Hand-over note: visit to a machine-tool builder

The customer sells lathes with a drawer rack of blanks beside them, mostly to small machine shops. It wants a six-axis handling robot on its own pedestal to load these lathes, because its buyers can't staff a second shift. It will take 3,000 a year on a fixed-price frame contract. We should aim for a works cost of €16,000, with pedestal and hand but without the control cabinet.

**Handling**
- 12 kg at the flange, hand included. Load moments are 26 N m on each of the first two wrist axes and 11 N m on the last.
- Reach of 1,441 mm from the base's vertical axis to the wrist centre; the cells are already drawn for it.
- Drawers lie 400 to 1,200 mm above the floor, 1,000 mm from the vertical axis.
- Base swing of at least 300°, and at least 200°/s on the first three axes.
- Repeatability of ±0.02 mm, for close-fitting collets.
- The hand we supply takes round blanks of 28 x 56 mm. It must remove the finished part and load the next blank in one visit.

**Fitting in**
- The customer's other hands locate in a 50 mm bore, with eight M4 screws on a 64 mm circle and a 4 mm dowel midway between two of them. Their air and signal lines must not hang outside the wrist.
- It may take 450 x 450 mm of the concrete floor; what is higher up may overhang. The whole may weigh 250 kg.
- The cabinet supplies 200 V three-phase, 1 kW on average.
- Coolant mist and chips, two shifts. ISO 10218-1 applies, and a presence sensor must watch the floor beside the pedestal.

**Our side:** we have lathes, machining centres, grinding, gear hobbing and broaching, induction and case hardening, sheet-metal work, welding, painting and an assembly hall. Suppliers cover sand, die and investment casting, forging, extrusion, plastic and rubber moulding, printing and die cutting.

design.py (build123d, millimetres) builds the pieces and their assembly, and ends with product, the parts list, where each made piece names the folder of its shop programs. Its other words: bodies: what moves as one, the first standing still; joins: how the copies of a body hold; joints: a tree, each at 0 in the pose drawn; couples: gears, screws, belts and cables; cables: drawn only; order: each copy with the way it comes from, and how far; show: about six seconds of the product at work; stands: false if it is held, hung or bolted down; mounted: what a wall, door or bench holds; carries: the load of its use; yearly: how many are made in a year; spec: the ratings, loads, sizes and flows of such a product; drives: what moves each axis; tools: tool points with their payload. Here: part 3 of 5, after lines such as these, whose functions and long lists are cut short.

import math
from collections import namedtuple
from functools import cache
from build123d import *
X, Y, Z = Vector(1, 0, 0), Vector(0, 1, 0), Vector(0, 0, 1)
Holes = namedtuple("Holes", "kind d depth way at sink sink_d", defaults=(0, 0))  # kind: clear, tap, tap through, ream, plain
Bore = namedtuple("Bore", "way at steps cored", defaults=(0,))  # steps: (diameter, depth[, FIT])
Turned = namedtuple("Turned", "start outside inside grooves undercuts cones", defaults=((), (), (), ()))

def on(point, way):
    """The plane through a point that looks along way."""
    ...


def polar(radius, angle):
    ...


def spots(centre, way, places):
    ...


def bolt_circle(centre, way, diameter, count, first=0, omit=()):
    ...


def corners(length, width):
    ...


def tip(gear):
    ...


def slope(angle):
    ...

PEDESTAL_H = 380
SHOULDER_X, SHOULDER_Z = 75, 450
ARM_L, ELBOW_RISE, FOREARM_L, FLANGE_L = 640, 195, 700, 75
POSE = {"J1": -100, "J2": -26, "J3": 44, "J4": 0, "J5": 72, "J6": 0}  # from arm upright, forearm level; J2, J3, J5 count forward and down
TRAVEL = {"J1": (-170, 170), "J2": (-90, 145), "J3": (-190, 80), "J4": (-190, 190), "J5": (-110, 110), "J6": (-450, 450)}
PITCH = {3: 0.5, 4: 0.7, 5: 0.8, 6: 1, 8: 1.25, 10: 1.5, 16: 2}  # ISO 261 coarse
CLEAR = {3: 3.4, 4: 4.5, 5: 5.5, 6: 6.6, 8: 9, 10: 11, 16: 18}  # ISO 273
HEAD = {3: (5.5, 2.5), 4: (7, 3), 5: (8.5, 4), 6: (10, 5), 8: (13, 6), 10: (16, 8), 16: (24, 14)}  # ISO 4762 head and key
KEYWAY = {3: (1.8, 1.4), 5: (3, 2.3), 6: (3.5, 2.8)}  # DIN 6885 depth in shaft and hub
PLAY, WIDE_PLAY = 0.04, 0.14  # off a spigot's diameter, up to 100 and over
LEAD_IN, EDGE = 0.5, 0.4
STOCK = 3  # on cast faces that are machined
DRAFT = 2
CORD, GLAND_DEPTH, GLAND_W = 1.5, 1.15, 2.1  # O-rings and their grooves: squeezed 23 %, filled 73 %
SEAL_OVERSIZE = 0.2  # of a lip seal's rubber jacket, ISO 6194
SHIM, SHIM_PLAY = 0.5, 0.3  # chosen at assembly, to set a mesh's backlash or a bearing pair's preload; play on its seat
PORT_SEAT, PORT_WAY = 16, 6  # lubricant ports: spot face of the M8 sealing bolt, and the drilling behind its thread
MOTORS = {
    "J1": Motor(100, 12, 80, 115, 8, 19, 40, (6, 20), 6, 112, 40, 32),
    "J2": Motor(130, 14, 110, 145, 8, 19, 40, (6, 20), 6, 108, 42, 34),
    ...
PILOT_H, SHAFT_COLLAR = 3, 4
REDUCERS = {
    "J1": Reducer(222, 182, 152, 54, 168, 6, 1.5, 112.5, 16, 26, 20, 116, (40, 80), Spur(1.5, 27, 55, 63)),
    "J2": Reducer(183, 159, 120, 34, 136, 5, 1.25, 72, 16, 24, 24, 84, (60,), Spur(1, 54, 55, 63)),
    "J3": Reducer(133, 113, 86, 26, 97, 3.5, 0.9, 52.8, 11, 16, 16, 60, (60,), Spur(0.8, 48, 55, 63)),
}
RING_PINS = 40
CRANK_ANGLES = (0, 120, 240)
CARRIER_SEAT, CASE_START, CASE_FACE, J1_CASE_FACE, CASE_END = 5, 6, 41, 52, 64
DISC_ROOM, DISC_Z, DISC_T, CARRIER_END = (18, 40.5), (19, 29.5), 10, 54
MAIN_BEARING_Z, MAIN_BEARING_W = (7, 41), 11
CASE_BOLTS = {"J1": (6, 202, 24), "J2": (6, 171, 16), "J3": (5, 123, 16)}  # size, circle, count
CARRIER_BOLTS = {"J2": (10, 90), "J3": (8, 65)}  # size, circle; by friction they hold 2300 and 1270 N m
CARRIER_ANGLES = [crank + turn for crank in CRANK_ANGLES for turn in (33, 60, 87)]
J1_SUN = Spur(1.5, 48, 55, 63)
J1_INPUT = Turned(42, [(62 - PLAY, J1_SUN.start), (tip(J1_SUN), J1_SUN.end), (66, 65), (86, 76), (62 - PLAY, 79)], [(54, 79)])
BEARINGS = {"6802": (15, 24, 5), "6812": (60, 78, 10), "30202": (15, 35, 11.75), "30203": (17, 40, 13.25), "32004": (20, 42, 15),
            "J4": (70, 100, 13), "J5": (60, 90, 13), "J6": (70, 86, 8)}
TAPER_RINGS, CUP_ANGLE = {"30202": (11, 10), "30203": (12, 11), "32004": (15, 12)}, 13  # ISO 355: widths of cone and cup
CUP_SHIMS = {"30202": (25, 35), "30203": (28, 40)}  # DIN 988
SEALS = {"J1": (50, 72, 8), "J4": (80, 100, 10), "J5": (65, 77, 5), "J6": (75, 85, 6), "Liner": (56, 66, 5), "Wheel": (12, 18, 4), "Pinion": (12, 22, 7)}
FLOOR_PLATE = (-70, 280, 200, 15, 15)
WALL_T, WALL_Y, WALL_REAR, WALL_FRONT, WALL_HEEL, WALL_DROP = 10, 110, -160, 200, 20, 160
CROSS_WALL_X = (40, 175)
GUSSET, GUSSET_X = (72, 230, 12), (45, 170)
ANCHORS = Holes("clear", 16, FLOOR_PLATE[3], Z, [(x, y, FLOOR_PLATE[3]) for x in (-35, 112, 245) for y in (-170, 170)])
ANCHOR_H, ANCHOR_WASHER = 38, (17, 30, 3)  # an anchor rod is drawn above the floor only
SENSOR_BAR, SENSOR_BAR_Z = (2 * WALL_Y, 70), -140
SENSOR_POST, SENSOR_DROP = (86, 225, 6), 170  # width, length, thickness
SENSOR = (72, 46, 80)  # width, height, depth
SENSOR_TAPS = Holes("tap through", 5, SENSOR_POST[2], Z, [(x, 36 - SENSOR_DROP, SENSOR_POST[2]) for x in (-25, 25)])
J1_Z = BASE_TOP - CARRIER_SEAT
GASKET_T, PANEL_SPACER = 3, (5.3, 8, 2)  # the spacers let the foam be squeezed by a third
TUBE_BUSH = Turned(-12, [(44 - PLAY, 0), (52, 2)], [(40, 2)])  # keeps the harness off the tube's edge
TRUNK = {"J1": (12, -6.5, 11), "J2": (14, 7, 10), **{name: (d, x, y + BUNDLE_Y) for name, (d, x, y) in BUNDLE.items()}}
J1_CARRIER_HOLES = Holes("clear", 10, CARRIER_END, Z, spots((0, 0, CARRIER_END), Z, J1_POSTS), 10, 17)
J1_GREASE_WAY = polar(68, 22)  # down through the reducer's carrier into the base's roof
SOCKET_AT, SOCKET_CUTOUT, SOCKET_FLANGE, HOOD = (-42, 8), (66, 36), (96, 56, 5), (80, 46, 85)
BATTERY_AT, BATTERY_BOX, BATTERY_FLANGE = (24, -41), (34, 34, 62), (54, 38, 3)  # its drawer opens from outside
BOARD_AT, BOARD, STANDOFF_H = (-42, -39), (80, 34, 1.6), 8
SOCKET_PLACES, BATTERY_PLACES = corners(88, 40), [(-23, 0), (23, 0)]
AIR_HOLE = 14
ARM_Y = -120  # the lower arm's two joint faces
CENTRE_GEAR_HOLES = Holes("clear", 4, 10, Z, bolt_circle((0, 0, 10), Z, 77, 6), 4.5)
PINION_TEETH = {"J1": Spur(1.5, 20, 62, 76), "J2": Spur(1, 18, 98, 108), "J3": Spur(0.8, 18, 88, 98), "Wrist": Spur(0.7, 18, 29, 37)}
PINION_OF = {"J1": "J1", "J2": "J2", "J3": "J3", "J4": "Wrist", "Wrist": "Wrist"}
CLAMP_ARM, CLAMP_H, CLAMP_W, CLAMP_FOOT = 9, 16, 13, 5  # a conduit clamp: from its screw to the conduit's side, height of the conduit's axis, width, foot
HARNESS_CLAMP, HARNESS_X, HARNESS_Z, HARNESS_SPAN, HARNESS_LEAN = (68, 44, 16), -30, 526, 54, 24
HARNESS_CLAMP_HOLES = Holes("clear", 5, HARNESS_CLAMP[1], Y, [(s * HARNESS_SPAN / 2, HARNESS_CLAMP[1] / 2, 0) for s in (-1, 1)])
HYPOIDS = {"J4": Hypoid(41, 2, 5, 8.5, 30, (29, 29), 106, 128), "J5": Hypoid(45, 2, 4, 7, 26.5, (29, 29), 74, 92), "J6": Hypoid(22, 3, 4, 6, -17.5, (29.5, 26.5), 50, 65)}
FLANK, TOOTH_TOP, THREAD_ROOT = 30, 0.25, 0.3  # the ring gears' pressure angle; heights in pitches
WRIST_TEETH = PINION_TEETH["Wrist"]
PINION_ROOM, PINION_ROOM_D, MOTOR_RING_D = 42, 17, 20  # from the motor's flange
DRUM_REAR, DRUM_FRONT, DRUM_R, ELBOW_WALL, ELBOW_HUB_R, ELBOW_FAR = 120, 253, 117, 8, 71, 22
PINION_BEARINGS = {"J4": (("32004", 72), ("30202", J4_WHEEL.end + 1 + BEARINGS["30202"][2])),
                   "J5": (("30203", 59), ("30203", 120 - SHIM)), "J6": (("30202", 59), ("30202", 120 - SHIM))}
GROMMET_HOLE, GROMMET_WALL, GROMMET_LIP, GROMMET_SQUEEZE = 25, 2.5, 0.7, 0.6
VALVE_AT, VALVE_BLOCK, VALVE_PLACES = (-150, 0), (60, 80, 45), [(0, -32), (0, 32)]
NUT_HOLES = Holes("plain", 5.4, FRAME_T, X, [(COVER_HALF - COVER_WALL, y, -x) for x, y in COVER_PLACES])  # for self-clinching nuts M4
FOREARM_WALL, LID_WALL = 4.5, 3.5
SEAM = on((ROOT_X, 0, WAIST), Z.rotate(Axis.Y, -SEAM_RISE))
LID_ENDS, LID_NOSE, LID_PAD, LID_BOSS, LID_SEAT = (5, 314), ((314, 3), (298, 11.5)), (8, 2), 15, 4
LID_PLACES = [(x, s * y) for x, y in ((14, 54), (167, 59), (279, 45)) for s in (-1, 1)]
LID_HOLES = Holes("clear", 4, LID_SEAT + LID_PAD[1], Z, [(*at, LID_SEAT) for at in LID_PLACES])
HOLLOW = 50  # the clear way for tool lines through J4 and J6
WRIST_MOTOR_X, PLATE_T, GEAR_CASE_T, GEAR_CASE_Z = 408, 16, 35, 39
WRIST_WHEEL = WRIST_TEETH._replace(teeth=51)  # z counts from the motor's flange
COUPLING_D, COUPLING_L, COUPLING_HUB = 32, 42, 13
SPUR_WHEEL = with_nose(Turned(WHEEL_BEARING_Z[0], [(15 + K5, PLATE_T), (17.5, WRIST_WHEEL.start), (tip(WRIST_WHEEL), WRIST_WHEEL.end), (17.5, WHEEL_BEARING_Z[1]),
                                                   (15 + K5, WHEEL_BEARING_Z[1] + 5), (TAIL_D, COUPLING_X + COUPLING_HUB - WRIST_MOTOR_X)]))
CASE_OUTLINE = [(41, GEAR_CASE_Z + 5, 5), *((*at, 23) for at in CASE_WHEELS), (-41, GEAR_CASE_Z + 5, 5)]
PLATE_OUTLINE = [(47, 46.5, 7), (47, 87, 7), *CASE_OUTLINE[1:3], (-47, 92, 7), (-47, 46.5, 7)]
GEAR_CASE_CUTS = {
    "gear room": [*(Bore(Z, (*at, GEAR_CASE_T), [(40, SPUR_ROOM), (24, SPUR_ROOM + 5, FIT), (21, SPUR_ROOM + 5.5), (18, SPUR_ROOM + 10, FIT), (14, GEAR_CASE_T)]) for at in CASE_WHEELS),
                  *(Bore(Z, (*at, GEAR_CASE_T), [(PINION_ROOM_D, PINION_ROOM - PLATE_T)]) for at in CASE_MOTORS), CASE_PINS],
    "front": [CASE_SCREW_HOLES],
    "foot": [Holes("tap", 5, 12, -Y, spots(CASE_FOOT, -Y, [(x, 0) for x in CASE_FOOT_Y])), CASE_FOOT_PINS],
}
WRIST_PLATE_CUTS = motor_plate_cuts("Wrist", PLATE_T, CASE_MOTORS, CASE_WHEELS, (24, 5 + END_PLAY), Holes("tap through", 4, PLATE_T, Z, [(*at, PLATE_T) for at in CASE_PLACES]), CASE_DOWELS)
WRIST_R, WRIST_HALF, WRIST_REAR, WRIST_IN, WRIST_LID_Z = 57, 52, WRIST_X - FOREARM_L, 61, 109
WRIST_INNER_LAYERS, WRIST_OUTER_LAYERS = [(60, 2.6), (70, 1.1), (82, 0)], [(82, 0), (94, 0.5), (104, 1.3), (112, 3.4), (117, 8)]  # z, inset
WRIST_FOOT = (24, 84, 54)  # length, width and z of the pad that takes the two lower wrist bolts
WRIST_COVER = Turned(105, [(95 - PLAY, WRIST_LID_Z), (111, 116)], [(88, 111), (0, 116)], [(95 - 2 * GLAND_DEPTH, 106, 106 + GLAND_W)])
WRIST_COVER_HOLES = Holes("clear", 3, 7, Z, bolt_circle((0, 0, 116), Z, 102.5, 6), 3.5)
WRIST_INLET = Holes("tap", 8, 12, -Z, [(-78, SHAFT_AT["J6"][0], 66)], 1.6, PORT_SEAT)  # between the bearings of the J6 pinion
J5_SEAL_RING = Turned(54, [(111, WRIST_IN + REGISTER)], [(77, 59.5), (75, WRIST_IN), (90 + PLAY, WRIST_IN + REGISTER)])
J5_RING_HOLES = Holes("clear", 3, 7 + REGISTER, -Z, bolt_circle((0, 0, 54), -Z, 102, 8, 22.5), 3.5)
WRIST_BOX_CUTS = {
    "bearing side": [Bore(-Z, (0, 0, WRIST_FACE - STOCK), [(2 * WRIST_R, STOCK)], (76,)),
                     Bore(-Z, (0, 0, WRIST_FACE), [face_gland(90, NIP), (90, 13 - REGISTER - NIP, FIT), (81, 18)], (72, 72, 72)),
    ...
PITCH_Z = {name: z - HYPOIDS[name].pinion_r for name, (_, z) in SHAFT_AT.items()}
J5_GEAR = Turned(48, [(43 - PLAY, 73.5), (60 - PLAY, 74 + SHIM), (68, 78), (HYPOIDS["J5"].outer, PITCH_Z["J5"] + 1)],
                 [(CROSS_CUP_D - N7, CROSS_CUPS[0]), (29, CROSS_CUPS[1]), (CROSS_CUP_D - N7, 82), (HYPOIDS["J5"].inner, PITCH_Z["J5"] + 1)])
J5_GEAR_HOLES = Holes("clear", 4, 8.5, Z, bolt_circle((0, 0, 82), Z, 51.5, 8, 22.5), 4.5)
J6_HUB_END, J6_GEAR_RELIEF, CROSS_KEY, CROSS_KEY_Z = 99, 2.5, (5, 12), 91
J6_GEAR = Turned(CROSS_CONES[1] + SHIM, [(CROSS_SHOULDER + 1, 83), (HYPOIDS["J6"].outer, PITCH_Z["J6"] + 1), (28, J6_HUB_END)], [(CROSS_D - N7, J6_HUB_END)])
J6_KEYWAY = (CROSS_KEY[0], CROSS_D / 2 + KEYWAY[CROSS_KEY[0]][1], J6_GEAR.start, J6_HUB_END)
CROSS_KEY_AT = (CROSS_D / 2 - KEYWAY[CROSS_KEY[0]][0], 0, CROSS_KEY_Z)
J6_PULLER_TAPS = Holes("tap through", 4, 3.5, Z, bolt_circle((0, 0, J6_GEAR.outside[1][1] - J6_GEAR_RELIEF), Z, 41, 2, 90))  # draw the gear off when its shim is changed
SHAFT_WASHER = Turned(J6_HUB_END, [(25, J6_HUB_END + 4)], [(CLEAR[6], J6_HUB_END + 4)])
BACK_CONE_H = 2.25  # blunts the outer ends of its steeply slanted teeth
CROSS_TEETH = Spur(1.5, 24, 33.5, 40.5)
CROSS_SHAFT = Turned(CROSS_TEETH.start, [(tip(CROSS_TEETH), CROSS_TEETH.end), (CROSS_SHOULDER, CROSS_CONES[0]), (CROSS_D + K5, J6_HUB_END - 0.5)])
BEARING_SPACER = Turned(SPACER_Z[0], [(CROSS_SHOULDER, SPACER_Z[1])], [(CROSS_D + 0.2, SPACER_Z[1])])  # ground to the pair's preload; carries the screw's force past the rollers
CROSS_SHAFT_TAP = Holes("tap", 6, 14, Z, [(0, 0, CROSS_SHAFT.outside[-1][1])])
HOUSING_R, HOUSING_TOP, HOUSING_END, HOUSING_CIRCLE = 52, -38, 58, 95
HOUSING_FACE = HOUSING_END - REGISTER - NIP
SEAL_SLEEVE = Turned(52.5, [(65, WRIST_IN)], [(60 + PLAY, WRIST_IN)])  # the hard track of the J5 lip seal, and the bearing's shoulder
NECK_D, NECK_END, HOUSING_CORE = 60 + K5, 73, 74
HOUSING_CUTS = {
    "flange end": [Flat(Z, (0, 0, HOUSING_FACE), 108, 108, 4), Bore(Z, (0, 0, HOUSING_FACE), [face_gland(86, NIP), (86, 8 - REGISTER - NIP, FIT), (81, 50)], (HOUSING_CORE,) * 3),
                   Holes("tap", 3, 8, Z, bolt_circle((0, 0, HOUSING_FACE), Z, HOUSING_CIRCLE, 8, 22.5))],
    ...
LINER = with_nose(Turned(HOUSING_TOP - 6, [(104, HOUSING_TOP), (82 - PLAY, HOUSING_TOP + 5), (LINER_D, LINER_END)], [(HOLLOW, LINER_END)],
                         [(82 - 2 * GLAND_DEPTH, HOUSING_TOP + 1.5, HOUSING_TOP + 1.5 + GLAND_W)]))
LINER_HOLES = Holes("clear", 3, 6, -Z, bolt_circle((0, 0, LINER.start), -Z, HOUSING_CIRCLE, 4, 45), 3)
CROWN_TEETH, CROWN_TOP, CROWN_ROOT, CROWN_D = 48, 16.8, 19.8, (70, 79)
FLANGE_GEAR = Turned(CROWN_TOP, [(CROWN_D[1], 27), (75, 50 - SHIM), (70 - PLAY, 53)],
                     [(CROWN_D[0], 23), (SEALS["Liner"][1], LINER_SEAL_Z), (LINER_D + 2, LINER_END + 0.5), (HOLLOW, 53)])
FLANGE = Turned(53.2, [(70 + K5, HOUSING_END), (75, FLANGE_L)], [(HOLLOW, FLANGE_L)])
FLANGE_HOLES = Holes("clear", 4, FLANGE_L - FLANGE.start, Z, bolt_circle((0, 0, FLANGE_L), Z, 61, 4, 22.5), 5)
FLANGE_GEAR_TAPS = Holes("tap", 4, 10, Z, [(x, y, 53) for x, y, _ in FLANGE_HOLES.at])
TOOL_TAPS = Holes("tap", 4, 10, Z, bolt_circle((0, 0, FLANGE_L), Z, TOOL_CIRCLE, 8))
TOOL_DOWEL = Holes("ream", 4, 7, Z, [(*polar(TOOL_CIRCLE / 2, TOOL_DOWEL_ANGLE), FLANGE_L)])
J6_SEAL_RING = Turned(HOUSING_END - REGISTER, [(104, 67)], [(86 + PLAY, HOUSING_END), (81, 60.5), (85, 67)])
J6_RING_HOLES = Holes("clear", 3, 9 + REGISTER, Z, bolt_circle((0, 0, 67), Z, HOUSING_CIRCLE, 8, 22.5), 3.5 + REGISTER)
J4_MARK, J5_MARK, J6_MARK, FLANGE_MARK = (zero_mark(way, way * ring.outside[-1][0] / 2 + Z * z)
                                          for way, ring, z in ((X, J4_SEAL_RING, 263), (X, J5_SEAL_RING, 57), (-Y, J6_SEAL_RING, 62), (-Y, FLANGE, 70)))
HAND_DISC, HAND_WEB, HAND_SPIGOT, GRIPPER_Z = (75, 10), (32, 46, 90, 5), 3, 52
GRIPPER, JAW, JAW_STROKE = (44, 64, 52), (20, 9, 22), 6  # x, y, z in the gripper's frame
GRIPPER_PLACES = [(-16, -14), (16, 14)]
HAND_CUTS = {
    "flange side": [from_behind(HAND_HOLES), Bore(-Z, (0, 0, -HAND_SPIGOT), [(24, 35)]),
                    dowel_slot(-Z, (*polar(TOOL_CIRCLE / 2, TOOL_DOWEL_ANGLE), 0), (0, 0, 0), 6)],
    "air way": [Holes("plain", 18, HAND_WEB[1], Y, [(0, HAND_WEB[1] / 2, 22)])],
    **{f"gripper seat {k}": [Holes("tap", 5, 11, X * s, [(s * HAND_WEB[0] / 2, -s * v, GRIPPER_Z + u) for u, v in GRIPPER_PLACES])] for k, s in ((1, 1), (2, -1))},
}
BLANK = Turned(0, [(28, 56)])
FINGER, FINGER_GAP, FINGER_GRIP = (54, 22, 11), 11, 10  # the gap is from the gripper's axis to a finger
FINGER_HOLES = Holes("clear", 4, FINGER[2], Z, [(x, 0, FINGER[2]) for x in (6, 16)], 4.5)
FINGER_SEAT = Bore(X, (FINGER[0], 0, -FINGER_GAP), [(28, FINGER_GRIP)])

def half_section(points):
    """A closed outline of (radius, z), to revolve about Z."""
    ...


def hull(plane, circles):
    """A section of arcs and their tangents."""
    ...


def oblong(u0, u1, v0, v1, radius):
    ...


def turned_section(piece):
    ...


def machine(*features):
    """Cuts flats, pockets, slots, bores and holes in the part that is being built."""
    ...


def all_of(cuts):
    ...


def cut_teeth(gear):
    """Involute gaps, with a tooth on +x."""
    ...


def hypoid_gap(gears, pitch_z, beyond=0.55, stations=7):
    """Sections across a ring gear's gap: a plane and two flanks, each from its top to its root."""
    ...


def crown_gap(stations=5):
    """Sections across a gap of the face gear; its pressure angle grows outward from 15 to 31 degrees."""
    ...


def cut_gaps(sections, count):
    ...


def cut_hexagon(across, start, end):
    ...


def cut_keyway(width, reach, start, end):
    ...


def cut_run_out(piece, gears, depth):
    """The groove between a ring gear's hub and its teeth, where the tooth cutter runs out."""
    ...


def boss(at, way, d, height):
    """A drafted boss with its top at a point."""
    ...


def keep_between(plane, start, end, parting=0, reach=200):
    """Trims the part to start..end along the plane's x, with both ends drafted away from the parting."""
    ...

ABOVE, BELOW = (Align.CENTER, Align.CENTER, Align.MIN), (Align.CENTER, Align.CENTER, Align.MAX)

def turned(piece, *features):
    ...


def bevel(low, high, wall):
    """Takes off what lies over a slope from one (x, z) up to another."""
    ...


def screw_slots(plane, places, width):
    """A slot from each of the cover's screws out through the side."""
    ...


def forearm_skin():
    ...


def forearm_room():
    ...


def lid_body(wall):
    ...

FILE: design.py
@cache
def lid_skin():
    with BuildPart() as skin:
        add(lid_body(0))
        keep_between(Plane.XZ, *LID_ENDS)
        split(bisect_by=Plane.XY)
        bevel(*LID_NOSE, 0)
        extrude(screw_slots(Plane.XY.offset(LID_SEAT), LID_PLACES, 8.4), 55, taper=-DRAFT, mode=Mode.SUBTRACT)
        for at in LID_PLACES:
            boss((*at, -LID_PAD[1]), -Z, LID_PAD[0] - 0.5, LID_PAD[1])
    return skin.part


@cache
def lid_room():
    with BuildPart() as room:
        add(lid_body(LID_WALL))
        keep_between(Plane.XZ, LID_ENDS[0] + LID_WALL, LID_ENDS[1] - 3 * LID_WALL)
        bevel(*LID_NOSE, LID_WALL)
        extrude(screw_slots(Plane.XY.offset(-5), LID_PLACES, LID_BOSS - 0.5), 65, taper=-DRAFT, mode=Mode.SUBTRACT)
    return room.part


def make_forearm_gasket():
    """It follows the rim of the casting, and passes inside the screws."""
    rim = section(forearm_skin() - forearm_room(), SEAM)
    with BuildPart() as gasket:
        with BuildSketch():
            add(SEAM.location.inverse() * rim)
            with Locations((sum(LID_ENDS) / 2, 0)):
                Rectangle(LID_ENDS[1] - LID_ENDS[0], 200, mode=Mode.INTERSECT)
            add(screw_slots(Plane.XY, LID_PLACES, LID_PAD[0]), mode=Mode.SUBTRACT)
        extrude(amount=GASKET_T, dir=Z)
    return gasket.part


def make_forearm_cover():
    with BuildPart() as cover:
        add(lid_skin())
        add(lid_room(), mode=Mode.SUBTRACT)
        machine(LID_HOLES)
    return cover.part


def make_wrist_gear_case():
    with BuildPart() as case:
        extrude(hull(Plane.XY, CASE_OUTLINE), GEAR_CASE_T)
        machine(*all_of(GEAR_CASE_CUTS))
    return case.part


def make_wrist_motor_plate():
    with BuildPart() as plate:
        extrude(hull(Plane.XY, PLATE_OUTLINE), PLATE_T)
        machine(*all_of(WRIST_PLATE_CUTS))
    return plate.part

def make_spur_wheel():
    with BuildPart() as wheel:
        revolve(turned_section(SPUR_WHEEL))
        cut_teeth(WRIST_WHEEL)
    return wheel.part


# ================================================================ wrist and hand


@cache
def wrist_box_skin():
    with BuildPart() as box:
        for layers in (WRIST_INNER_LAYERS, WRIST_OUTER_LAYERS):
            loft([hull(Plane.XY.offset(z), [(0, 0, WRIST_R - inset), *((WRIST_REAR - 20, s * (WRIST_HALF - 16), 15 - inset) for s in (1, -1))]) for z, inset in layers])
        length, width, z = WRIST_FOOT
        with BuildSketch(Plane.XY.offset(z)):
            with Locations((WRIST_REAR - STOCK, 0)):
                RectangleRounded(2 * length, width, 6)
        extrude(amount=8, taper=-10)
        keep_between(Plane.XZ, WRIST_REAR - STOCK, 2 * WRIST_R, WRIST_OUTER_LAYERS[0][0])
        with BuildSketch(Plane.XY.offset(WRIST_INNER_LAYERS[0][0])):  # lightening pocket
            with Locations((WRIST_INLET.at[0][0], 0)):
                RectangleRounded(34, 76, 10)
        extrude(amount=6, taper=15, mode=Mode.SUBTRACT)
    return box.part


def wrist_box_room():
    with BuildPart() as room:
        revolve(half_section([(0, 50), (37, 50), (38, 80), (43, 80), (45, 125), (0, 125)]))
    return room.part


def make_wrist_gearbox():
    with BuildPart() as box:
        add(wrist_box_skin())
        add(wrist_box_room(), mode=Mode.SUBTRACT)
        machine(*all_of(WRIST_BOX_CUTS))
    return box.part


def make_wrist_cover():
    return turned(WRIST_COVER, WRIST_COVER_HOLES)


def make_j5_seal_ring():
    return turned(J5_SEAL_RING, J5_RING_HOLES, J5_MARK)


def make_j5_ring_gear():
    with BuildPart() as gear:
        revolve(turned_section(J5_GEAR))
        cut_gaps(hypoid_gap(HYPOIDS["J5"], PITCH_Z["J5"]), HYPOIDS["J5"].teeth)
        machine(J5_GEAR_HOLES)
    return gear.part


def make_j6_ring_gear():
    d, top = J6_GEAR.outside[1]
    back_cone = half_section([(d / 2, top - BACK_CONE_H), (d / 2, top), (d / 2 - BACK_CONE_H * slope(FLANK), top)])
    with BuildPart() as gear:
        revolve(turned_section(J6_GEAR) - back_cone)
        cut_run_out(J6_GEAR, HYPOIDS["J6"], J6_GEAR_RELIEF)
        cut_gaps(hypoid_gap(HYPOIDS["J6"], PITCH_Z["J6"]), HYPOIDS["J6"].teeth)
        cut_keyway(*J6_KEYWAY)
        machine(J6_PULLER_TAPS)
    return gear.part


def make_shaft_washer():
    return turned(SHAFT_WASHER)


def make_cross_shaft():
    with BuildPart() as shaft:
        revolve(turned_section(CROSS_SHAFT))
        cut_teeth(CROSS_TEETH)
        add(Pos(CROSS_KEY_AT) * make_key(*CROSS_KEY), mode=Mode.SUBTRACT)
        machine(CROSS_SHAFT_TAP)
    return shaft.part


@cache
def housing_skin():
    with BuildPart() as skin:
        Cylinder(HOUSING_R, 200)
        with Locations(on((0, 0, 0), -Y)):
            Cylinder(SEAL_SLEEVE.outside[0][0] / 2 + STOCK, 100, align=ABOVE)
        keep_between(Plane.ZX, HOUSING_TOP - 4, HOUSING_FACE + 4)
        keep_between(Plane.YX, -NECK_END - 4, 100)
    return skin.part


def make_wrist_housing():
    waste = [(NECK_D / 2, SEAL_SLEEVE.start), (NECK_D, SEAL_SLEEVE.start), (NECK_D, NECK_END), (NECK_D / 2 - LEAD_IN, NECK_END), (NECK_D / 2, NECK_END - LEAD_IN)]
    with BuildPart() as housing:
        add(housing_skin())
        machine(*all_of(HOUSING_CUTS))
        revolve(on((0, 0, 0), -Y) * half_section(waste), Axis.Y, mode=Mode.SUBTRACT)
    return housing.part


def make_seal_sleeve():
    return turned(SEAL_SLEEVE)


def make_bearing_spacer():
    return turned(BEARING_SPACER)


def make_wrist_liner():
    return turned(LINER, LINER_HOLES)


def make_flange_gear():
    with BuildPart() as gear:
        revolve(turned_section(FLANGE_GEAR))
        cut_gaps(crown_gap(), CROWN_TEETH)
        machine(FLANGE_GEAR_TAPS)
    return gear.part


def make_tool_flange():
    return turned(FLANGE, FLANGE_HOLES, TOOL_TAPS, TOOL_DOWEL, FLANGE_MARK)


def make_j6_seal_ring():
    return turned(J6_SEAL_RING, J6_RING_HOLES, J6_MARK)


def make_hand_bracket():
    with BuildPart() as bracket:
        Cylinder((HOLLOW - PLAY) / 2, HAND_SPIGOT, align=BELOW)
        chamfer(bracket.edges().sort_by(Axis.Z)[0], LEAD_IN)
        Cylinder(HAND_DISC[0] / 2, HAND_DISC[1], align=ABOVE)
        with BuildSketch():
            RectangleRounded(*HAND_WEB[:2], HAND_WEB[3])
        extrude(amount=HAND_WEB[2])
        machine(*all_of(HAND_CUTS))
    return bracket.part


def make_finger():
    with BuildPart() as finger:
        extrude(hull(Plane.XY, oblong(0, FINGER[0], -FINGER[1] / 2, FINGER[1] / 2, 2)), FINGER[2])
        machine(FINGER_HOLES, FINGER_SEAT)
    return finger.part


def make_blank():
    return turned(BLANK)


# ================================================================ bought parts


@cache
def make_screw(d, length):
    """ISO 4762"""
    head, key = HEAD[d]
    with BuildPart() as screw:
        revolve(half_section([(0, -length), (0.4 * d, -length), (d / 2, 0.1 * d - length), (d / 2, 0), (head / 2, 0), (head / 2, 0.9 * d), (head / 2 - 0.1 * d, d), (0, d)]))
        cut_hexagon(key, 0.45 * d, d)
    return screw.part


@cache
def make_sealing_bolt():
    """ISO 7380 M8 x 10"""
    with BuildPart() as bolt:
        with BuildSketch(Plane.XZ):
            with BuildLine():
                side = Polyline((2.9, 4.4), (0, 4.4), (0, -10), (3.4, -10), (4, -9.4), (4, 0), (7, 0), (7, 0.7))
                ThreePointArc(side @ 1, (5.3, 2.9), side @ 0)
            make_face()
        revolve()
        cut_hexagon(5, 1.4, 4.4)
    return bolt.part


@cache
def make_nut(d, across, height, collar=0):
    """ISO 4032, or ISO 10511 with the collar of its nylon insert"""
    with BuildPart() as nut:
        with BuildSketch():
            RegularPolygon(across / 2, 6, major_radius=False)
        extrude(amount=height)
        Cylinder(0.45 * across, height + collar, align=ABOVE)
        Hole(d / 2)
    return nut.part


@cache
def make_clinch_nut():
    with BuildPart() as nut:
        Cylinder(3.95, 2, align=ABOVE)
        Cylinder(NUT_HOLES.d / 2, 0.9, align=BELOW)
        Hole(2)
    return nut.part


@cache
def make_anchor_rod():
    with BuildPart() as rod:
        Cylinder(ANCHORS.d / 2, ANCHOR_H, align=BELOW)
    return rod.part


def make_tube_bush():
    return turned(TUBE_BUSH)


@cache
def make_ring(bore, outside, width):
    with BuildPart() as ring:
        Cylinder(outside / 2, width, align=ABOVE)
        if bore:
            Hole(bore / 2)
    return ring.part


@cache
def make_key(width, length):
    """DIN 6885 A"""
    with BuildPart() as key:
        with BuildSketch(Plane.YZ):
            SlotOverall(length, width, rotation=90)
        extrude(amount=width)
    return key.part


@cache
def make_o_ring(bore):
    with BuildPart() as ring:
        Torus((bore + CORD) / 2, CORD / 2)
    return ring.part


@cache
def make_bearing_ring(name, inner):
    bore, outside, width = BEARINGS[name]
    track, ridge, middle = (bore + outside) / 4 + (-0.1 if inner else 0.1), (outside - bore) / 10, width / 2
    back, land, edge = (bore / 2, track - 0.6, EDGE) if inner else (outside / 2, track + 0.6, -EDGE)
    half = [(back, EDGE), (back + edge, 0), (land, 0), (land, middle - ridge)]
    with BuildPart() as ring:
        revolve(half_section([*half, (track + ridge, middle), *((r, width - z) for r, z in half[::-1])]))
    return ring.part


@cache
def make_taper_ring(name, inner):
    """The back of the cup lies on z = 0."""
    (bore, outside, width), (cone, cup) = BEARINGS[name], TAPER_RINGS[name]
    middle = (bore + outside) / 4

    def race(z):
        return middle + (outside - bore) / 20 + z * slope(CUP_ANGLE) - PLAY * inner, z

    with BuildPart() as ring:
        if inner:
            revolve(half_section([(bore / 2, width - cone), race(width - cone), race(cup), (middle, cup), (middle, width), (bore / 2 + EDGE, width), (bore / 2, width - EDGE)]))
        else:
            revolve(half_section([race(0), (outside / 2 - EDGE, 0), (outside / 2, EDGE), (outside / 2, cup), race(cup)]))
    return ring.part


def make_cup_shim(name):
    bore, outside = CUP_SHIMS[name]
    return make_ring(bore, outside - 0.1, SHIM)


COUPLING_HOLES = Holes("clear", 4, COUPLING_D / 2, X, [(COUPLING_D / 2, 10.5, z) for z in (COUPLING_HUB / 2, COUPLING_L - COUPLING_HUB / 2)], 11)
COUPLING_TAPS = Holes("tap through", 4, 12, X, [(-0.5, y, z) for _, y, z in COUPLING_HOLES.at])


@cache
def make_coupling():
    """Two slit hubs and the bellows between them"""
    folds = [(COUPLING_D - 2 - 5 * (k % 2 == 0), COUPLING_HUB + (k + 1) * (COUPLING_L - 2 * COUPLING_HUB) / 9) for k in range(9)]
    with BuildPart() as coupling:
        revolve(turned_section(Turned(0, [(COUPLING_D, COUPLING_HUB), *folds, (COUPLING_D, COUPLING_L)], [(12, COUPLING_HUB), (23, COUPLING_L - COUPLING_HUB), (12, COUPLING_L)])))
        with Locations(*((0, COUPLING_D / 2, z) for *_, z in COUPLING_HOLES.at)):
            Box(1, COUPLING_D, COUPLING_HUB, mode=Mode.SUBTRACT)
        machine(COUPLING_HOLES, COUPLING_TAPS)
    return coupling.part


@cache
def make_shaft_seal(name):
    shaft, outside, width = SEALS[name]
    section = [(0.9, 0), (1, 0.1), (1, 0.9), (0.9, 1), (0.72, 1), (0.72, 0.3), (0.35, 0.3), (0.4, 0.95), (0.2, 0.95), (0, 0.72), (0.2, 0.3), (0.2, 0)]
    with BuildPart() as seal:
        revolve(half_section([((shaft + r * (outside + SEAL_OVERSIZE - shaft)) / 2, z * width) for r, z in section]))
    return seal.part


def motor_socket(motor):
    """Size of the socket block, its middle's distance from the axis, and where the plug begins and ends."""
    size = max(round(0.22 * motor.frame), 14)
    start = motor.flange + 4 + size
    return size, (motor.frame + size) / 2, start, start + 1.5 * size


def motor_section(motor):
    with BuildSketch() as section:
        Rectangle(motor.frame, motor.frame)
        across = motor.circle - HEAD[motor.bolt][0] - 2
        Rectangle(across, across, rotation=45, mode=Mode.INTERSECT)
        fillet(section.vertices(), motor.frame / 20)
    return section.sketch


def key_seat(motor):
    return Pos(motor.shaft / 2 - KEYWAY[motor.key[0]][0], 0, 4 + motor.key[1] / 2 - motor.reach - (motor.shaft < 10))


@cache
def make_stator(name):
    """A servo motor's flange lies on z = 0 and its shaft points down."""
    motor = MOTORS[name]
    size, out, start, _ = motor_socket(motor)
    with BuildPart() as stator:
        with BuildSketch():
            RectangleRounded(motor.frame, motor.frame, 0.13 * motor.frame)
        extrude(amount=motor.flange)
        extrude(motor_section(motor), motor.stack)
        Cylinder((motor.pilot - PLAY) / 2, PILOT_H, align=BELOW)
        with Locations((out, size / 3, start)):
            Box(size, 5 * size / 3, size, align=BELOW)
        Hole(motor.shaft / 2 + 2.05)
        with Locations((0, 0, motor.flange + 4)):
            Cylinder(0.26 * motor.frame + 0.5, motor.stack - motor.flange - 12, align=ABOVE, mode=Mode.SUBTRACT)
        machine(motor_holes(motor))
    return stator.part


def motor_holes(motor):
    return Holes("clear", motor.bolt, motor.flange, Z, bolt_circle((0, 0, motor.flange), Z, motor.circle, 4, 45))


def rotor_tap(motor):
    return Holes("tap", motor.end_bolt, 3 * motor.end_bolt + 1, -Z, [(0, 0, -motor.reach)])


@cache
def make_rotor(name):
    motor = MOTORS[name]
    steps = [(motor.shaft - 0.02, -SHAFT_COLLAR), (motor.shaft + 4, motor.flange + 4.2), (0.52 * motor.frame, motor.stack - 8.2), (motor.shaft + 4, motor.stack + 4.2),
             (0.6 * motor.frame, motor.stack + 7.8), (motor.shaft + 4, motor.stack + motor.brake + 6), (0.4 * motor.frame, motor.stack + motor.brake + 8)]
    with BuildPart() as rotor:  # shaft, magnet drum, brake disc and code disc
        revolve(turned_section(Turned(-motor.reach, steps)))
        add(key_seat(motor) * make_key(*motor.key), mode=Mode.SUBTRACT)
        machine(rotor_tap(motor))
    return rotor.part


@cache
def make_brake(name):
    motor = MOTORS[name]
    with BuildPart() as brake:
        extrude(Pos(0, 0, motor.stack) * motor_section(motor), motor.brake)
        machine(Bore(-Z, (0, 0, motor.stack), [(0.6 * motor.frame + 2, 8), (motor.shaft + 6, motor.brake)]))
    return brake.part


@cache
def make_encoder(name):
    motor = MOTORS[name]
    size, out, *_ = motor_socket(motor)
    radius = min(0.37 * motor.frame, motor.frame / 2 - 10)
    with BuildPart(Plane.XY.offset(motor.stack + motor.brake)) as cap:
        Cylinder(radius, motor.cap, align=ABOVE)
        fillet(cap.edges().sort_by(Axis.Z)[-1], motor.cap / 4)
        with Locations((0, 0.7 * size)):
            Box(out, 0.8 * size, motor.cap / 2, align=(Align.MIN, Align.CENTER, Align.MIN))
        Cylinder(0.8 * radius, motor.cap / 2, align=ABOVE, mode=Mode.SUBTRACT)
    return cap.part


@cache
def make_motor_plug(name):
    size, out, start, end = motor_socket(MOTORS[name])
    with BuildPart() as plug:
        with Locations((out, 0, start)):
            Cylinder(0.45 * size, size, align=ABOVE)
            Cylinder(0.33 * size, end - start, align=ABOVE)
            Box(size / 2, size / 6, size / 2, align=(Align.MIN, Align.CENTER, Align.MIN))  # key
    return plug.part


def gland(d, middle):
    return d - 2 * GLAND_DEPTH, middle - GLAND_W / 2, middle + GLAND_W / 2


def case_holes(name):
    size, circle, count = CASE_BOLTS[name]
    if name == "J1":
        return Holes("tap", size, 16, Z, bolt_circle((0, 0, J1_CASE_FACE), Z, circle, count))
    return Holes("clear", size, CASE_FACE - DISC_ROOM[0], -Z, bolt_circle((0, 0, DISC_ROOM[0]), -Z, circle, count))


def carrier_taps(name):
    size, circle = CARRIER_BOLTS[name]
    return Holes("tap", size, 13, -Z, spots((0, 0, 0), -Z, [polar(circle / 2, angle) for angle in CARRIER_ANGLES]))


def case_face(name):
    return J1_CASE_FACE if name == "J1" else CASE_FACE


def post_places(unit):
    return [polar(unit.post_circle / 2, crank + turn) for crank in CRANK_ANGLES for turn in unit.post_angles]


def make_reducer_case(name):
    """A cycloidal reducer's carrier face lies on z = 0."""
    unit = REDUCERS[name]
    outside = [(unit.body, DISC_ROOM[0]), (unit.flange, case_face(name)), (unit.body - WIDE_PLAY, CASE_END)][name == "J1":]
    inside = [(unit.carrier + 1, MAIN_BEARING_Z[0]), (unit.pin_circle, MAIN_BEARING_Z[1] + MAIN_BEARING_W), (unit.crank_circle + tip(unit.gear) + 2, CASE_END)]
    with BuildPart() as case:
        revolve(turned_section(Turned(CASE_START, outside, inside, [gland(unit.body, case_face(name) + 5)])))
        with BuildSketch(Plane.XY.offset(DISC_ROOM[0])):
            with PolarLocations(unit.pin_circle / 2, RING_PINS):
                Circle(unit.pin / 2)
        extrude(amount=MAIN_BEARING_Z[1] - DISC_ROOM[0])
        machine(case_holes(name))
    return case.part


def make_main_bearing(name):
    unit = REDUCERS[name]
    return make_ring(unit.carrier - WIDE_PLAY + PLAY, unit.pin_circle, MAIN_BEARING_W)


def make_reducer_carrier(name):
    unit = REDUCERS[name]
    inside = [(unit.bore, J1_INPUT.start - 0.1), (62 + PLAY, CARRIER_END)] if name == "J1" else [(unit.bore, CARRIER_END)]
    with BuildPart() as carrier:
        revolve(turned_section(Turned(0, [(unit.carrier - WIDE_PLAY, CARRIER_END)], inside, [gland(unit.carrier, CARRIER_SEAT / 2)])))
        with BuildSketch(Plane.XY.offset(DISC_ROOM[0])):
            Circle(unit.carrier)
            with Locations(*post_places(unit)):
                Circle(unit.post / 2, mode=Mode.SUBTRACT)
        extrude(amount=DISC_ROOM[1] - DISC_ROOM[0], mode=Mode.SUBTRACT)
        machine(Holes("plain", unit.journal + 2 * PLAY, CARRIER_END - 9.9, Z, bolt_circle((0, 0, CARRIER_END), Z, unit.crank_circle, 3)),
                *([J1_CARRIER_HOLES, Holes("plain", PORT_WAY, DISC_ROOM[0], -Z, [(*J1_GREASE_WAY, 0)])] if name == "J1" else [carrier_taps(name)]))
    return carrier.part


@cache
def make_crank(name):
    unit = REDUCERS[name]
    with BuildPart() as crank:
        revolve(turned_section(Turned(10, [(unit.journal, unit.gear.start), (tip(unit.gear), unit.gear.end)])))
        cut_teeth(unit.gear)
        with Locations(*((side * unit.throw, 0, z) for side, z in zip((1, -1), DISC_Z))):
            Cylinder(unit.eccentric / 2, DISC_T, align=ABOVE)
    return crank.part


def make_disc(name, side):
    """One lobe fewer than the case has pins; side is the way its eccentric points."""
    unit, count, rim = REDUCERS[name], 12 * (RING_PINS - 1), []
    for k in range(count):
        pin, throw = Vector(polar(unit.pin_circle / 2, 360 * k / count)), Vector(polar(side * unit.throw, RING_PINS * 360 * k / count))
        rim.append(pin - throw - (pin - throw * RING_PINS).normalized() * (unit.pin / 2 + 0.08))
    with BuildPart() as disc:
        with BuildSketch():
            with BuildLine():
                Spline(*rim, periodic=True)
            make_face()
            Circle(unit.bore / 2 + unit.throw, mode=Mode.SUBTRACT)
            with PolarLocations(unit.crank_circle / 2, 3):
                Circle(unit.eccentric / 2 + PLAY, mode=Mode.SUBTRACT)
            with Locations(*post_places(unit)):
                Circle(unit.post / 2 + unit.throw + 0.4, mode=Mode.SUBTRACT)
        extrude(amount=DISC_T)
    return disc.part


INPUT_TAPS = Holes("tap", 4, 8, Z, [(x, y, J1_INPUT.outside[3][1]) for x, y, _ in CENTRE_GEAR_HOLES.at])


def make_j1_input():
    with BuildPart() as sleeve:
        revolve(turned_section(J1_INPUT))
        cut_teeth(J1_SUN)
        machine(INPUT_TAPS)
    return sleeve.part


def make_eye_bolt():
    """DIN 580 M10"""
    with BuildPart() as bolt:
        revolve(half_section([(0, -15), (5, -15), (5, 0), (12.5, 0), (12.5, 3.6), (3, 8), (0, 8)]))
        with Locations(Location((0, 0, 22.6), (90, 0, 0))):
            Torus(17.5, 5)
    return bolt.part


@cache
def make_grommet(d, wall, *cables, blind=False):
    """An open bushing, a blind one, or a slit one that grips and seals each of its cables"""
    bore, hole, flange = d / 2 - GROMMET_WALL, d / 2 + GROMMET_SQUEEZE * bool(cables), d / 2 + GROMMET_WALL
    with BuildPart() as grommet:
        revolve(half_section([(bore, 1), (bore + 1, 2), (flange - 1, 2), (flange, 0), (hole, 0), (hole, -wall), (hole + GROMMET_LIP, -wall), (hole - 0.5, -wall - 2.5), (bore, -wall - 2.5)]))
        if cables or blind:
            Cylinder(bore, wall, align=BELOW)
        for size, *at in cables:
            with Locations(tuple(at)):
                Hole(size / 2)
    return grommet.part


def make_harness_clamp():
    with BuildPart() as clamp:
        with BuildSketch():
            RectangleRounded(*HARNESS_CLAMP[:2], 2)
            for d, *at in TRUNK.values():
                with Locations(tuple(at)):
                    Circle(d / 2, mode=Mode.SUBTRACT)
        extrude(amount=HARNESS_CLAMP[2] / 2, both=True)
        machine(HARNESS_CLAMP_HOLES)
    return clamp.part


@cache
def make_conduit_clamp(d):
    reach = CLAMP_ARM + d / 2
    with BuildPart() as clamp:
        with BuildSketch(Plane.YZ):
            with Locations((-7, 0)):
                Rectangle(13, CLAMP_FOOT, align=Align.MIN)
            Polygon((5, 3.5), (reach, 3.5), (reach, CLAMP_H), (5, 7), align=None)
            with Locations((reach, CLAMP_H)):
                Circle(d / 2 + 3)
                Circle(d / 2 + 0.1, mode=Mode.SUBTRACT)
        extrude(amount=CLAMP_W / 2, both=True)
        Hole(CLEAR[5] / 2)
    return clamp.part


SOCKET_HOLES = Holes("clear", 4, SOCKET_FLANGE[2], Z, spots((0, 0, SOCKET_FLANGE[2]), Z, SOCKET_PLACES))
SOCKET_H, SOCKET_BACK, GLAND_X, GLAND_L = 26, 28, 17, 22


def make_harness_socket():
    with BuildPart() as socket:
        Box(*SOCKET_FLANGE, align=ABOVE)
        Box(HOOD[0] - 2, HOOD[1] - 2, SOCKET_H, align=ABOVE)
        Box(SOCKET_CUTOUT[0] - 4, SOCKET_CUTOUT[1] - 4, 14, align=BELOW)
        with Locations((0, 0, -14)):  # strain relief
            Box(SOCKET_CUTOUT[0] - 2, SOCKET_CUTOUT[1] - 3, SOCKET_BACK - 14, align=BELOW)
        with Locations(*((0, side * (HOOD[1] / 2 + 1), 12) for side in (-1, 1))):  # locking levers
            Box(54, 6, SOCKET_H - 12, align=ABOVE)
        machine(SOCKET_HOLES)
    return socket.part


def make_harness_plug():
    with BuildPart() as hood:
        loft([hull(Plane.XY.offset(z), oblong(inset - HOOD[0] / 2, HOOD[0] / 2 - inset, inset - HOOD[1] / 2, HOOD[1] / 2 - inset, 5))
              for z, inset in ((SOCKET_H, 0), (SOCKET_H + 14, 0), (SOCKET_H + 17, 2), (HOOD[2], 5))], ruled=True)
        with BuildSketch(Plane.XY.offset(HOOD[2])):  # cable glands
            with Locations((-GLAND_X, 0), (GLAND_X, 0)):
                RegularPolygon(14, 6)
        extrude(amount=GLAND_L / 2)
        with Locations((-GLAND_X, 0, HOOD[2]), (GLAND_X, 0, HOOD[2])):
            Cylinder(11, GLAND_L, align=ABOVE)
    return hood.part


def make_air_inlet():
    """Bulkhead elbow from 8 mm tube outside to 6 mm inside, M14 x 1"""
    with BuildPart() as inlet:
        revolve(turned_section(Turned(-20, [(AIR_HOLE, 0), (20, 6), (17, 30)])))
        with Locations(on((0, 0, 20), -Y)):
            Cylinder(7.5, 34, align=ABOVE)
    return inlet.part


def make_inlet_nut():
    with BuildPart() as nut:
        with BuildSketch():
            RegularPolygon(8.5, 6, major_radius=False)
            Circle(AIR_HOLE / 2, mode=Mode.SUBTRACT)
        extrude(amount=4)
    return nut.part


def make_earth_terminal():
    with BuildPart() as terminal:
        extrude(hull(Plane.XY, [(0, 0, 5), (14, 0, 2.5)]), 1)
        with Locations(on((8, 0, 3.1), X)):
            Cylinder(3, 12, align=ABOVE)
        Hole(CLEAR[5] / 2)
    return terminal.part


BATTERY_HOLES = Holes("clear", 3, BATTERY_FLANGE[2], Z, spots((0, 0, BATTERY_FLANGE[2]), Z, BATTERY_PLACES))


def make_battery_box():
    with BuildPart() as box:
        Box(*BATTERY_BOX, align=BELOW)
        Box(*BATTERY_FLANGE, align=ABOVE)
        fillet(box.edges().filter_by(Axis.Z), 3)
        Box(22, 4, BATTERY_FLANGE[2] + 4, align=ABOVE)  # the drawer's grip
        machine(BATTERY_HOLES)
    return box.part


STANDOFF_TAP = Holes("tap through", 3, 6, Z, [(0, 0, STANDOFF_H)])


@cache
def make_standoff():
    with BuildPart() as standoff:
        with BuildSketch():
            RegularPolygon(2.75, 6, major_radius=False)
        extrude(amount=STANDOFF_H)
        Cylinder(1.5, 4, align=BELOW)
        machine(STANDOFF_TAP)
    return standoff.part


SENSOR_HOLES = Holes("clear", 5, 3, Z, [(x, SENSOR[1] / 2 + 13, 3) for x, *_ in SENSOR_TAPS.at])


def make_radar():
    with BuildPart() as radar:
        with Locations((0, 0, 3)):
            Box(SENSOR[0] - 12, SENSOR[1] - 10, SENSOR[2] - 5, align=ABOVE)
        fillet(radar.edges().filter_by(Axis.Z), 4)
        with Locations((0, 10)):
            Box(SENSOR[0], SENSOR[1] + 24, 3, align=ABOVE)
        with Locations(*((side * (SENSOR[0] / 2 + 1.5), -SENSOR[1] / 2, 0) for side in (-1, 1))):  # guard rails
            Box(3, 14, SENSOR[2] + 22, align=ABOVE)
        machine(SENSOR_HOLES)
    return radar.part


def make_radar_shell():
    with BuildPart() as shell:
        with BuildSketch(Plane.XY.offset(3)):
            RectangleRounded(*SENSOR[:2], 5)
            RectangleRounded(SENSOR[0] - 12, SENSOR[1] - 10, 4, mode=Mode.SUBTRACT)
        extrude(amount=SENSOR[2] - 3)
        Box(SENSOR[0] - 14, 2 * SENSOR[1], SENSOR[2] - 12, align=ABOVE, mode=Mode.SUBTRACT)
    return shell.part


VALVE_HOLES = Holes("clear", 4, 16, Z, spots((0, 0, 16), Z, VALVE_PLACES))
VALVE_SUPPLY, VALVE_PLUG, VALVE_SILENCER, VALVE_FITTING = (-28, 8), (-12, 8), (28, 8), 10
VALVE_OUTLETS = [(y, 32 + z) for y, z in corners(22, 12)]


def make_valve_block():
    with BuildPart() as block:
        Box(*VALVE_BLOCK[:2], VALVE_HOLES.depth, align=ABOVE)
        with Locations((0, -11), (0, 11)):
            Box(VALVE_BLOCK[0], 19, VALVE_BLOCK[2], align=ABOVE)
        for d, places in ((11, (VALVE_SUPPLY, VALVE_PLUG, VALVE_SILENCER)), (9, VALVE_OUTLETS)):
            with Locations(*(on((VALVE_BLOCK[0] / 2, *at), X) for at in places)):
                Cylinder(d / 2, VALVE_FITTING, align=ABOVE)
        machine(VALVE_HOLES)
    return block.part


GRIPPER_HOLES = Holes("clear", 5, GRIPPER[2], Z, spots((0, 0, GRIPPER[2]), Z, GRIPPER_PLACES), 16)
JAW_Y = FINGER_GAP - JAW[1] / 2
JAW_TAPS = Holes("tap through", 4, JAW[1], Y, [(0, FINGER_GAP, GRIPPER[2] + 1 + x) for x, *_ in FINGER_HOLES.at])


def jaw_guide(play):
    with BuildSketch(Plane.XZ) as tee:
        with Locations((0, GRIPPER[2] - 10)):
            Rectangle(18 + play, 6 + play)
            Rectangle(12 + play, 10.5, align=(Align.CENTER, Align.MIN))
    return tee.sketch


@cache
def make_gripper():
    with BuildPart() as body:
        Box(*GRIPPER, align=ABOVE)
        chamfer(body.edges().filter_by(Axis.Z), 4)
        extrude(jaw_guide(0.1), GRIPPER[1] / 2 - 3, both=True, mode=Mode.SUBTRACT)
        with Locations(*(on((-GRIPPER[0] / 2, y, 28), -X) for y in (-22, 22))):  # air ports
            Cylinder(4, 6, align=ABOVE)
        machine(GRIPPER_HOLES)
    return body.part


@cache
def make_jaw():
    with BuildPart() as jaw:
        extrude(Pos(0, FINGER_GAP - JAW[1]) * jaw_guide(0), GRIPPER[1] / 2 - 3 - JAW_STROKE + 2 - FINGER_GAP + JAW[1], dir=Y)
        with Locations((0, JAW_Y, GRIPPER[2] + 0.5)):
            Box(*JAW, align=ABOVE)
        machine(JAW_TAPS)
    return jaw.part


# ================================================================ frames of the links

BASE = Pos(0, 0, PEDESTAL_H) * Rot(0, 0, -POSE["J1"])
TURRET = BASE * Rot(0, 0, POSE["J1"])
SHOULDER = TURRET * Pos(SHOULDER_X, 0, SHOULDER_Z) * Rot(0, POSE["J2"], 0)
ARM = SHOULDER * Plane((0, ARM_Y, 0), x_dir=Z, z_dir=-Y).location
ELBOW = SHOULDER * Pos(0, 0, ARM_L) * Rot(0, POSE["J3"], 0)
DRUM = ELBOW * on((0, 0, ELBOW_RISE), X).location
ROLL = ELBOW * Pos(0, 0, ELBOW_RISE) * Rot(POSE["J4"], 0, 0)
SPINDLE = ROLL * on((0, 0, 0), X).location
FOREARM = ROLL * Rot(90, 0, 0)
WRIST_BOX = FOREARM * Pos(FOREARM_L, 0, 0)
WRIST = ROLL * Pos(FOREARM_L, 0, 0) * Rot(0, POSE["J5"] + 90, 0)
NECK = WRIST * on((0, 0, 0), -Y).location
TWIST = WRIST * Rot(0, 0, POSE["J6"])
HAND = TWIST * Pos(0, 0, FLANGE_L)
OVER = Rot(180, 0, 0)


def up(z):
    return Pos(0, 0, z)


def point(frame, *at):
    return [round(v, 4) for v in Plane(frame).from_local_coords(at or (0, 0, 0))]


def way(frame, along=Z):
    return [round(v, 7) for v in (Plane(frame).from_local_coords(Vector(along)) - frame.position).normalized()]


def bearing_to(frame, target):
    """The angle about a frame's z at which a point lies."""
    local = Plane(frame).to_local_coords(Vector(target))
    return math.degrees(math.atan2(local.Y, local.X))


def meshed(frame, teeth, mate, mate_teeth):
    """A spur gear's frame, turned until its teeth fall into its mate's gaps."""
    sense = round(Vector(way(frame)).dot(Vector(way(mate))))
    return frame * Rot(0, 0, bearing_to(frame, mate.position) - (180 - sense * mate_teeth * bearing_to(mate, frame.position)) % 360 / teeth)


def hypoid_ratio(name):
    return math.copysign(HYPOIDS[name].teeth / HYPOIDS[name].starts, HYPOIDS[name].offset)

def hypoid_pinion_frame(name, pitch_plane, ring):
    shaft = Plane((0, HYPOIDS[name].offset, HYPOIDS[name].pinion_r), x_dir=-Z, z_dir=X).location
    return pitch_plane * shaft * Rot(0, 0, hypoid_ratio(name) * bearing_to(pitch_plane, point(ring, 1000, 0, 0)))


def seats(frame, holes):
    return [frame * on(at, holes.way).location * up(-holes.sink) for at in holes.at]


# ================================================================ parts list: what each piece is, where its copies sit, what moves them

YELLOW, BLACK, DARK, GREY = "#f5a01c paint", "#1f1c1e paint", "#33282c paint", "#5e5b60 paint"
ANODISED = "#242226 anodised aluminium"
A356, A6061, IRON, MILD = "aluminium A356", "aluminium 6061-T6", "cast iron", "mild steel S235"  # the foundry treats its A356 to T6
CASE_STEEL, ALLOY_STEEL, SHIM_STEEL = "case-hardening steel 16MnCr5", "alloy steel 42CrMo4", "stainless spring steel 301"  # 42CrMo4 comes quenched and tempered
PIECES, PLACES, BODIES = {}, {}, {"base": []}
JOINS, JOINTS, COUPLES = [], [], []


def piece(name, entry, body, *places):
    PIECES[name] = entry
    for place in places:
        PLACES.setdefault(name, []).append(place)
        BODIES.setdefault(body, []).append(last(name))


def last(name):
    return f"{name}-{len(PLACES[name])}"


def made(name, material, finish, body, *places):
    piece(name, {"folder": name.lower().replace(" ", "_"), "material": material, "finish": finish}, body, *places)


def bought(sold_as, material, finish, grams, *threads):
    return {"bought": sold_as, "material": material, "finish": finish, "grams": grams, **({"threads": list(threads)} if threads else {})}


def tapped(holes):
    return [{"male": False, "d": holes.d, "pitch": PITCH[holes.d], "from": list(at), "to": list(Vector(at) - holes.way * holes.depth)} for at in holes.at]


def stud(d, length):
    return {"male": True, "d": d, "pitch": PITCH[d], "from": [0, 0, 0], "to": [0, 0, -length]}


def screws(name, d, length, body, places):
    piece(name, {"bought": f"ISO4762 M{d}x{length}", "finish": "blackened steel"}, body, *places)


def o_ring(name, bore, body, place):
    piece(name, {"bought": f"ORING {bore - 2.5:g}x{CORD}", "material": "rubber NBR"}, body, place)


def face_ring(name, bore, body, face):
    """An O-ring under a face that squeezes it."""
    piece(name, {"bought": f"ORING {bore}x{CORD}", "material": "rubber NBR"}, body, face * up(-GLAND_DEPTH / 2))


def shim_ring(name, bore, outside, body, place):
    piece(name, bought(f"shim ring {bore} x {outside} x {SHIM}, steel, DIN 988", "steel", "steel", round(0.0062 * (outside**2 - bore**2) * SHIM, 1)), body, place)


def key(name, width, length, body, place):
    piece(name, bought(f"shaft key {width} x {width} x {length}, round ends", "steel C45", "steel", round(0.0075 * width**2 * length)), body, place)


def dowels(name, length, body, frame, holes, owner, sunk=0):
    """m6 in H7 is only a light drive fit; blind holes on both sides keep them in"""
    for at in seats(frame, holes):
        piece(name, {"bought": f"ISO2338 {holes.d}x{length}"}, body, at * up(-(sunk or holes.depth)))
        JOINS.append([last(name), owner, "press"])


def shaft_seal(name, body, place, housing):
    shaft, outside, width = SEALS[name]
    piece(f"{name} seal", bought(f"rotary shaft seal {shaft} x {outside} x {width}, type A, nbr", "rubber", "black rubber", round(0.0022 * (outside**2 - shaft**2) * width)), body, place)
    JOINS.append([last(f"{name} seal"), housing, "press"])


def bearing(name, kind, place, fixed, moving, shaft, housing=None):
    """The inner ring is pressed on its shaft. The outer ring slides into its seat, unless a housing is named that it is pressed into."""
    bore, outside, width = BEARINGS[name]
    for ring, body, seat in (("outer", fixed, housing), ("inner", moving, shaft)):
        entry = bought(f"{kind} bearing {bore} x {outside} x {width}", "bearing steel", "ground steel", round(0.0024 * (outside**2 - bore**2) * width))
        piece(f"{name} bearing {ring} ring", entry, body, place)
        if seat:
            JOINS.append([last(f"{name} bearing {ring} ring"), seat, "press"])


def pinion_bearings(name, shaft, fixed):
    """The shim behind the rear cup sets the preload, and is changed without pulling the pinion."""
    (front, near), (rear, far) = PINION_BEARINGS[name]
    for size, place in ((front, shaft * up(near)), (rear, shaft * up(far) * OVER)):
        bearing(size, "taper roller", place, fixed, f"{name} shaft", f"{name} hypoid pinion-1")
    shim_ring(f"{rear} cup shim", *CUP_SHIMS[rear], fixed, shaft * up(far))


def hinge(name, carrier, frame):
    """A shaft that turns all round; its body has the joint's name."""
    JOINTS.append({"name": name, "type": "hinge", "on": carrier, "moves": name, "at": point(frame), "axis": way(frame)})


def couple(follows, drive, ratio, between, **more):
    COUPLES.append({"follows": follows, "drive": drive, "ratio": ratio, "between": between, **more})


MOTOR_RATINGS = {"J1": (1600, 6, 6200), "J2": (2200, 8, 9600), "J3": (1000, 3.5, 4400), "J4": (400, 1.27, 1600), "Wrist": (300, 0.95, 1300)}  # W, N m, g


def servo(name, axis, body, frame, mate, mate_teeth):
    """A motor with its key, pinion and bolts; the pinion is turned to mesh with its mate."""
    motor, (watts, torque, grams), rotor, gear = MOTORS[name], MOTOR_RATINGS[name], f"{axis} rotor", PINION_OF[name]
    sold_as = f"AC servo motor 200 V {watts} W, {torque} N m, frame {motor.frame}, with shaft seal, 24 V brake, thermal protector, absolute encoder and plug"
    pinion = meshed(frame * OVER, PINION_TEETH[gear].teeth, mate, mate_teeth)
    for part, material, finish, share in (("stator", "steel", BLACK, 0.56), ("brake", "steel", BLACK, 0.18), ("encoder", "PC", "#c0201c plastic", 0.04), ("motor plug", "PA6", "black plastic", 0.01)):
        piece(f"{name} {part}", bought(sold_as, material, finish, round(share * grams)), body, frame)
    piece(f"{name} rotor", bought(sold_as, "steel", "ground steel", round(0.21 * grams), *tapped(rotor_tap(motor))), rotor, pinion * OVER)
    key(f"{gear} key", *motor.key, rotor, pinion * OVER * key_seat(motor))
    made(f"{gear} pinion", CASE_STEEL, "ground steel", rotor, pinion)
    seat, bolt = {"J1": (68, 40), "J2": (108, 80), "J3": (98, 80), "Wrist": (WRIST_TEETH.end, 25)}[gear]
    screws(f"{gear} pinion bolt", motor.end_bolt, bolt, rotor, [pinion * up(seat)])
    screws(f"{name} motor bolt", motor.bolt, {"J1": 25, "J2": 25, "J3": 20, "J4": 14, "Wrist": 12}[name], body, seats(frame, motor_holes(motor)))
    if gear == "Wrist":
        face_ring("Wrist motor O ring", MOTOR_RING_D, body, frame * up(-PILOT_H))
    else:
        face_ring(f"{gear} motor O ring", motor.pilot, body, frame)
    hinge(rotor, body, pinion)


REDUCER_RATINGS = {"J1": (490, 14600), "J2": (600, 8900), "J3": (245, 3800)}  # N m, g


def reducer(name, frame, sense, carrier, case):
    """A cycloidal reducer; its case has turned by sense times the joint's angle."""
    unit, (torque, grams), turn = REDUCERS[name], REDUCER_RATINGS[name], sense * POSE[name]
    sold_as = f"{'hollow ' * (name == 'J1')}two-stage cycloidal reducer, {torque} N m, {unit.flange} x {CASE_END}, with main bearings"
    paint, taps = (BLACK, tapped(case_holes(name))) if name == "J1" else (YELLOW, [])
    piece(f"{name} reducer case", bought(sold_as, "steel", paint, round(0.36 * grams), *taps), case, frame * Rot(0, 0, turn))
    piece(f"{name} main bearing", bought(sold_as, "bearing steel", "ground steel", round(0.03 * grams)), case, *(frame * up(z) for z in MAIN_BEARING_Z))
    piece(f"{name} reducer carrier", bought(sold_as, "steel", "blackened steel", round(0.36 * grams), *([] if taps else tapped(carrier_taps(name)))), carrier, frame)
    for k, angle in enumerate(CRANK_ANGLES, 1):
        crank = frame * Pos(polar(unit.crank_circle / 2, angle)) * Rot(0, 0, RING_PINS * turn)
        piece(f"{name} crankshaft", bought(sold_as, "steel", "ground steel", round(0.018 * grams)), f"{name} crank {k}", crank)
        hinge(f"{name} crank {k}", carrier, crank * up(DISC_ROOM[1]))
        couple(f"{name} crank {k}", name, sense * RING_PINS, [f"{name} crankshaft-{k}", f"{name} reducer {'carrier' if name == 'J3' else 'case'}-1"], unit=True)
    for disc, side, z in zip(("first disc", "second disc"), (1, -1), DISC_Z):
        eccentric = PLACES[f"{name} crankshaft"][0] * Pos(side * unit.throw, 0, z) * Rot(0, 0, -RING_PINS * turn)
        piece(f"{name} {disc}", bought(sold_as, "bearing steel", "ground steel", round(0.07 * grams)), f"{name} {disc}", eccentric * Pos(-unit.crank_circle / 2, 0))
        hinge(f"{name} {disc}", f"{name} crank 1", eccentric * up(DISC_T / 2))
        couple(f"{name} {disc}", f"{name} crank 1", -1, [f"{name} {disc}-1", f"{name} crankshaft-1"], unit=True)
    o_ring(f"{name} case O ring", unit.body, case, frame * up(case_face(name) + 5))
    o_ring(f"{name} carrier O ring", unit.carrier, carrier, frame * up(CARRIER_SEAT / 2))
    return sold_as


for axis, fixed, moving, frame in (("J1", "base", "turret", TURRET * up(J1_Z + 30)), ("J2", "turret", "lower arm", ARM * up(-12) * OVER),
                                   ("J3", "lower arm", "elbow", ARM * Pos(ARM_L, 0, -12) * OVER), ("J4", "elbow", "forearm", DRUM * up(DRUM_FRONT - 6)),
                                   ("J5", "forearm", "wrist", NECK * up(WRIST_IN + 6) * OVER), ("J6", "wrist", "flange", WRIST * up(HOUSING_END - 4))):
    JOINTS.append({"name": axis, "type": "hinge", "on": fixed, "moves": moving, "at": point(frame), "axis": way(frame), "range": [end - POSE[axis] for end in TRAVEL[axis]]})

# ---- pedestal
FLOOR = BASE * up(-PEDESTAL_H)
COLUMN = FLOOR * up(FLOOR_PLATE[3])
BAR = BASE * Plane((WALL_REAR + WALL_T + 8, 0, SENSOR_BAR_Z), x_dir=-Y, z_dir=-X).location
POST = BAR * up(WALL_T)
RADAR = POST * Pos(0, -SENSOR_DROP, SENSOR_POST[2])
made("Floor plate", MILD, GREY, "base", FLOOR)
piece("Anchor rod", {"bought": f"ROD M16x{ANCHOR_H}"}, "base", *(FLOOR * Pos(x, y, ANCHOR_H) for x, y, _ in ANCHORS.at))  # bonded 125 deep into the floor
piece("Anchor washer", {"bought": "ISO7089 M16"}, "base", *seats(FLOOR, ANCHORS))
piece("Anchor nut", {"bought": "ISO4032 M16"}, "base", *(at * up(ANCHOR_WASHER[2]) for at in PLACES["Anchor washer"]))
made("Side wall", MILD, GREY, "base", *(COLUMN * on((0, y, 0), -Y).location for y in (WALL_Y + WALL_T, -WALL_Y)))
made("Cross wall", MILD, GREY, "base", *(COLUMN * on((x, 0, 0), X).location for x in CROSS_WALL_X))
made("Gusset", MILD, GREY, "base", *(COLUMN * Plane((x - s * WALL_T / 2, s * (WALL_Y + WALL_T), 0), x_dir=Y * s, z_dir=X * s).location for s in (1, -1) for x in GUSSET_X))
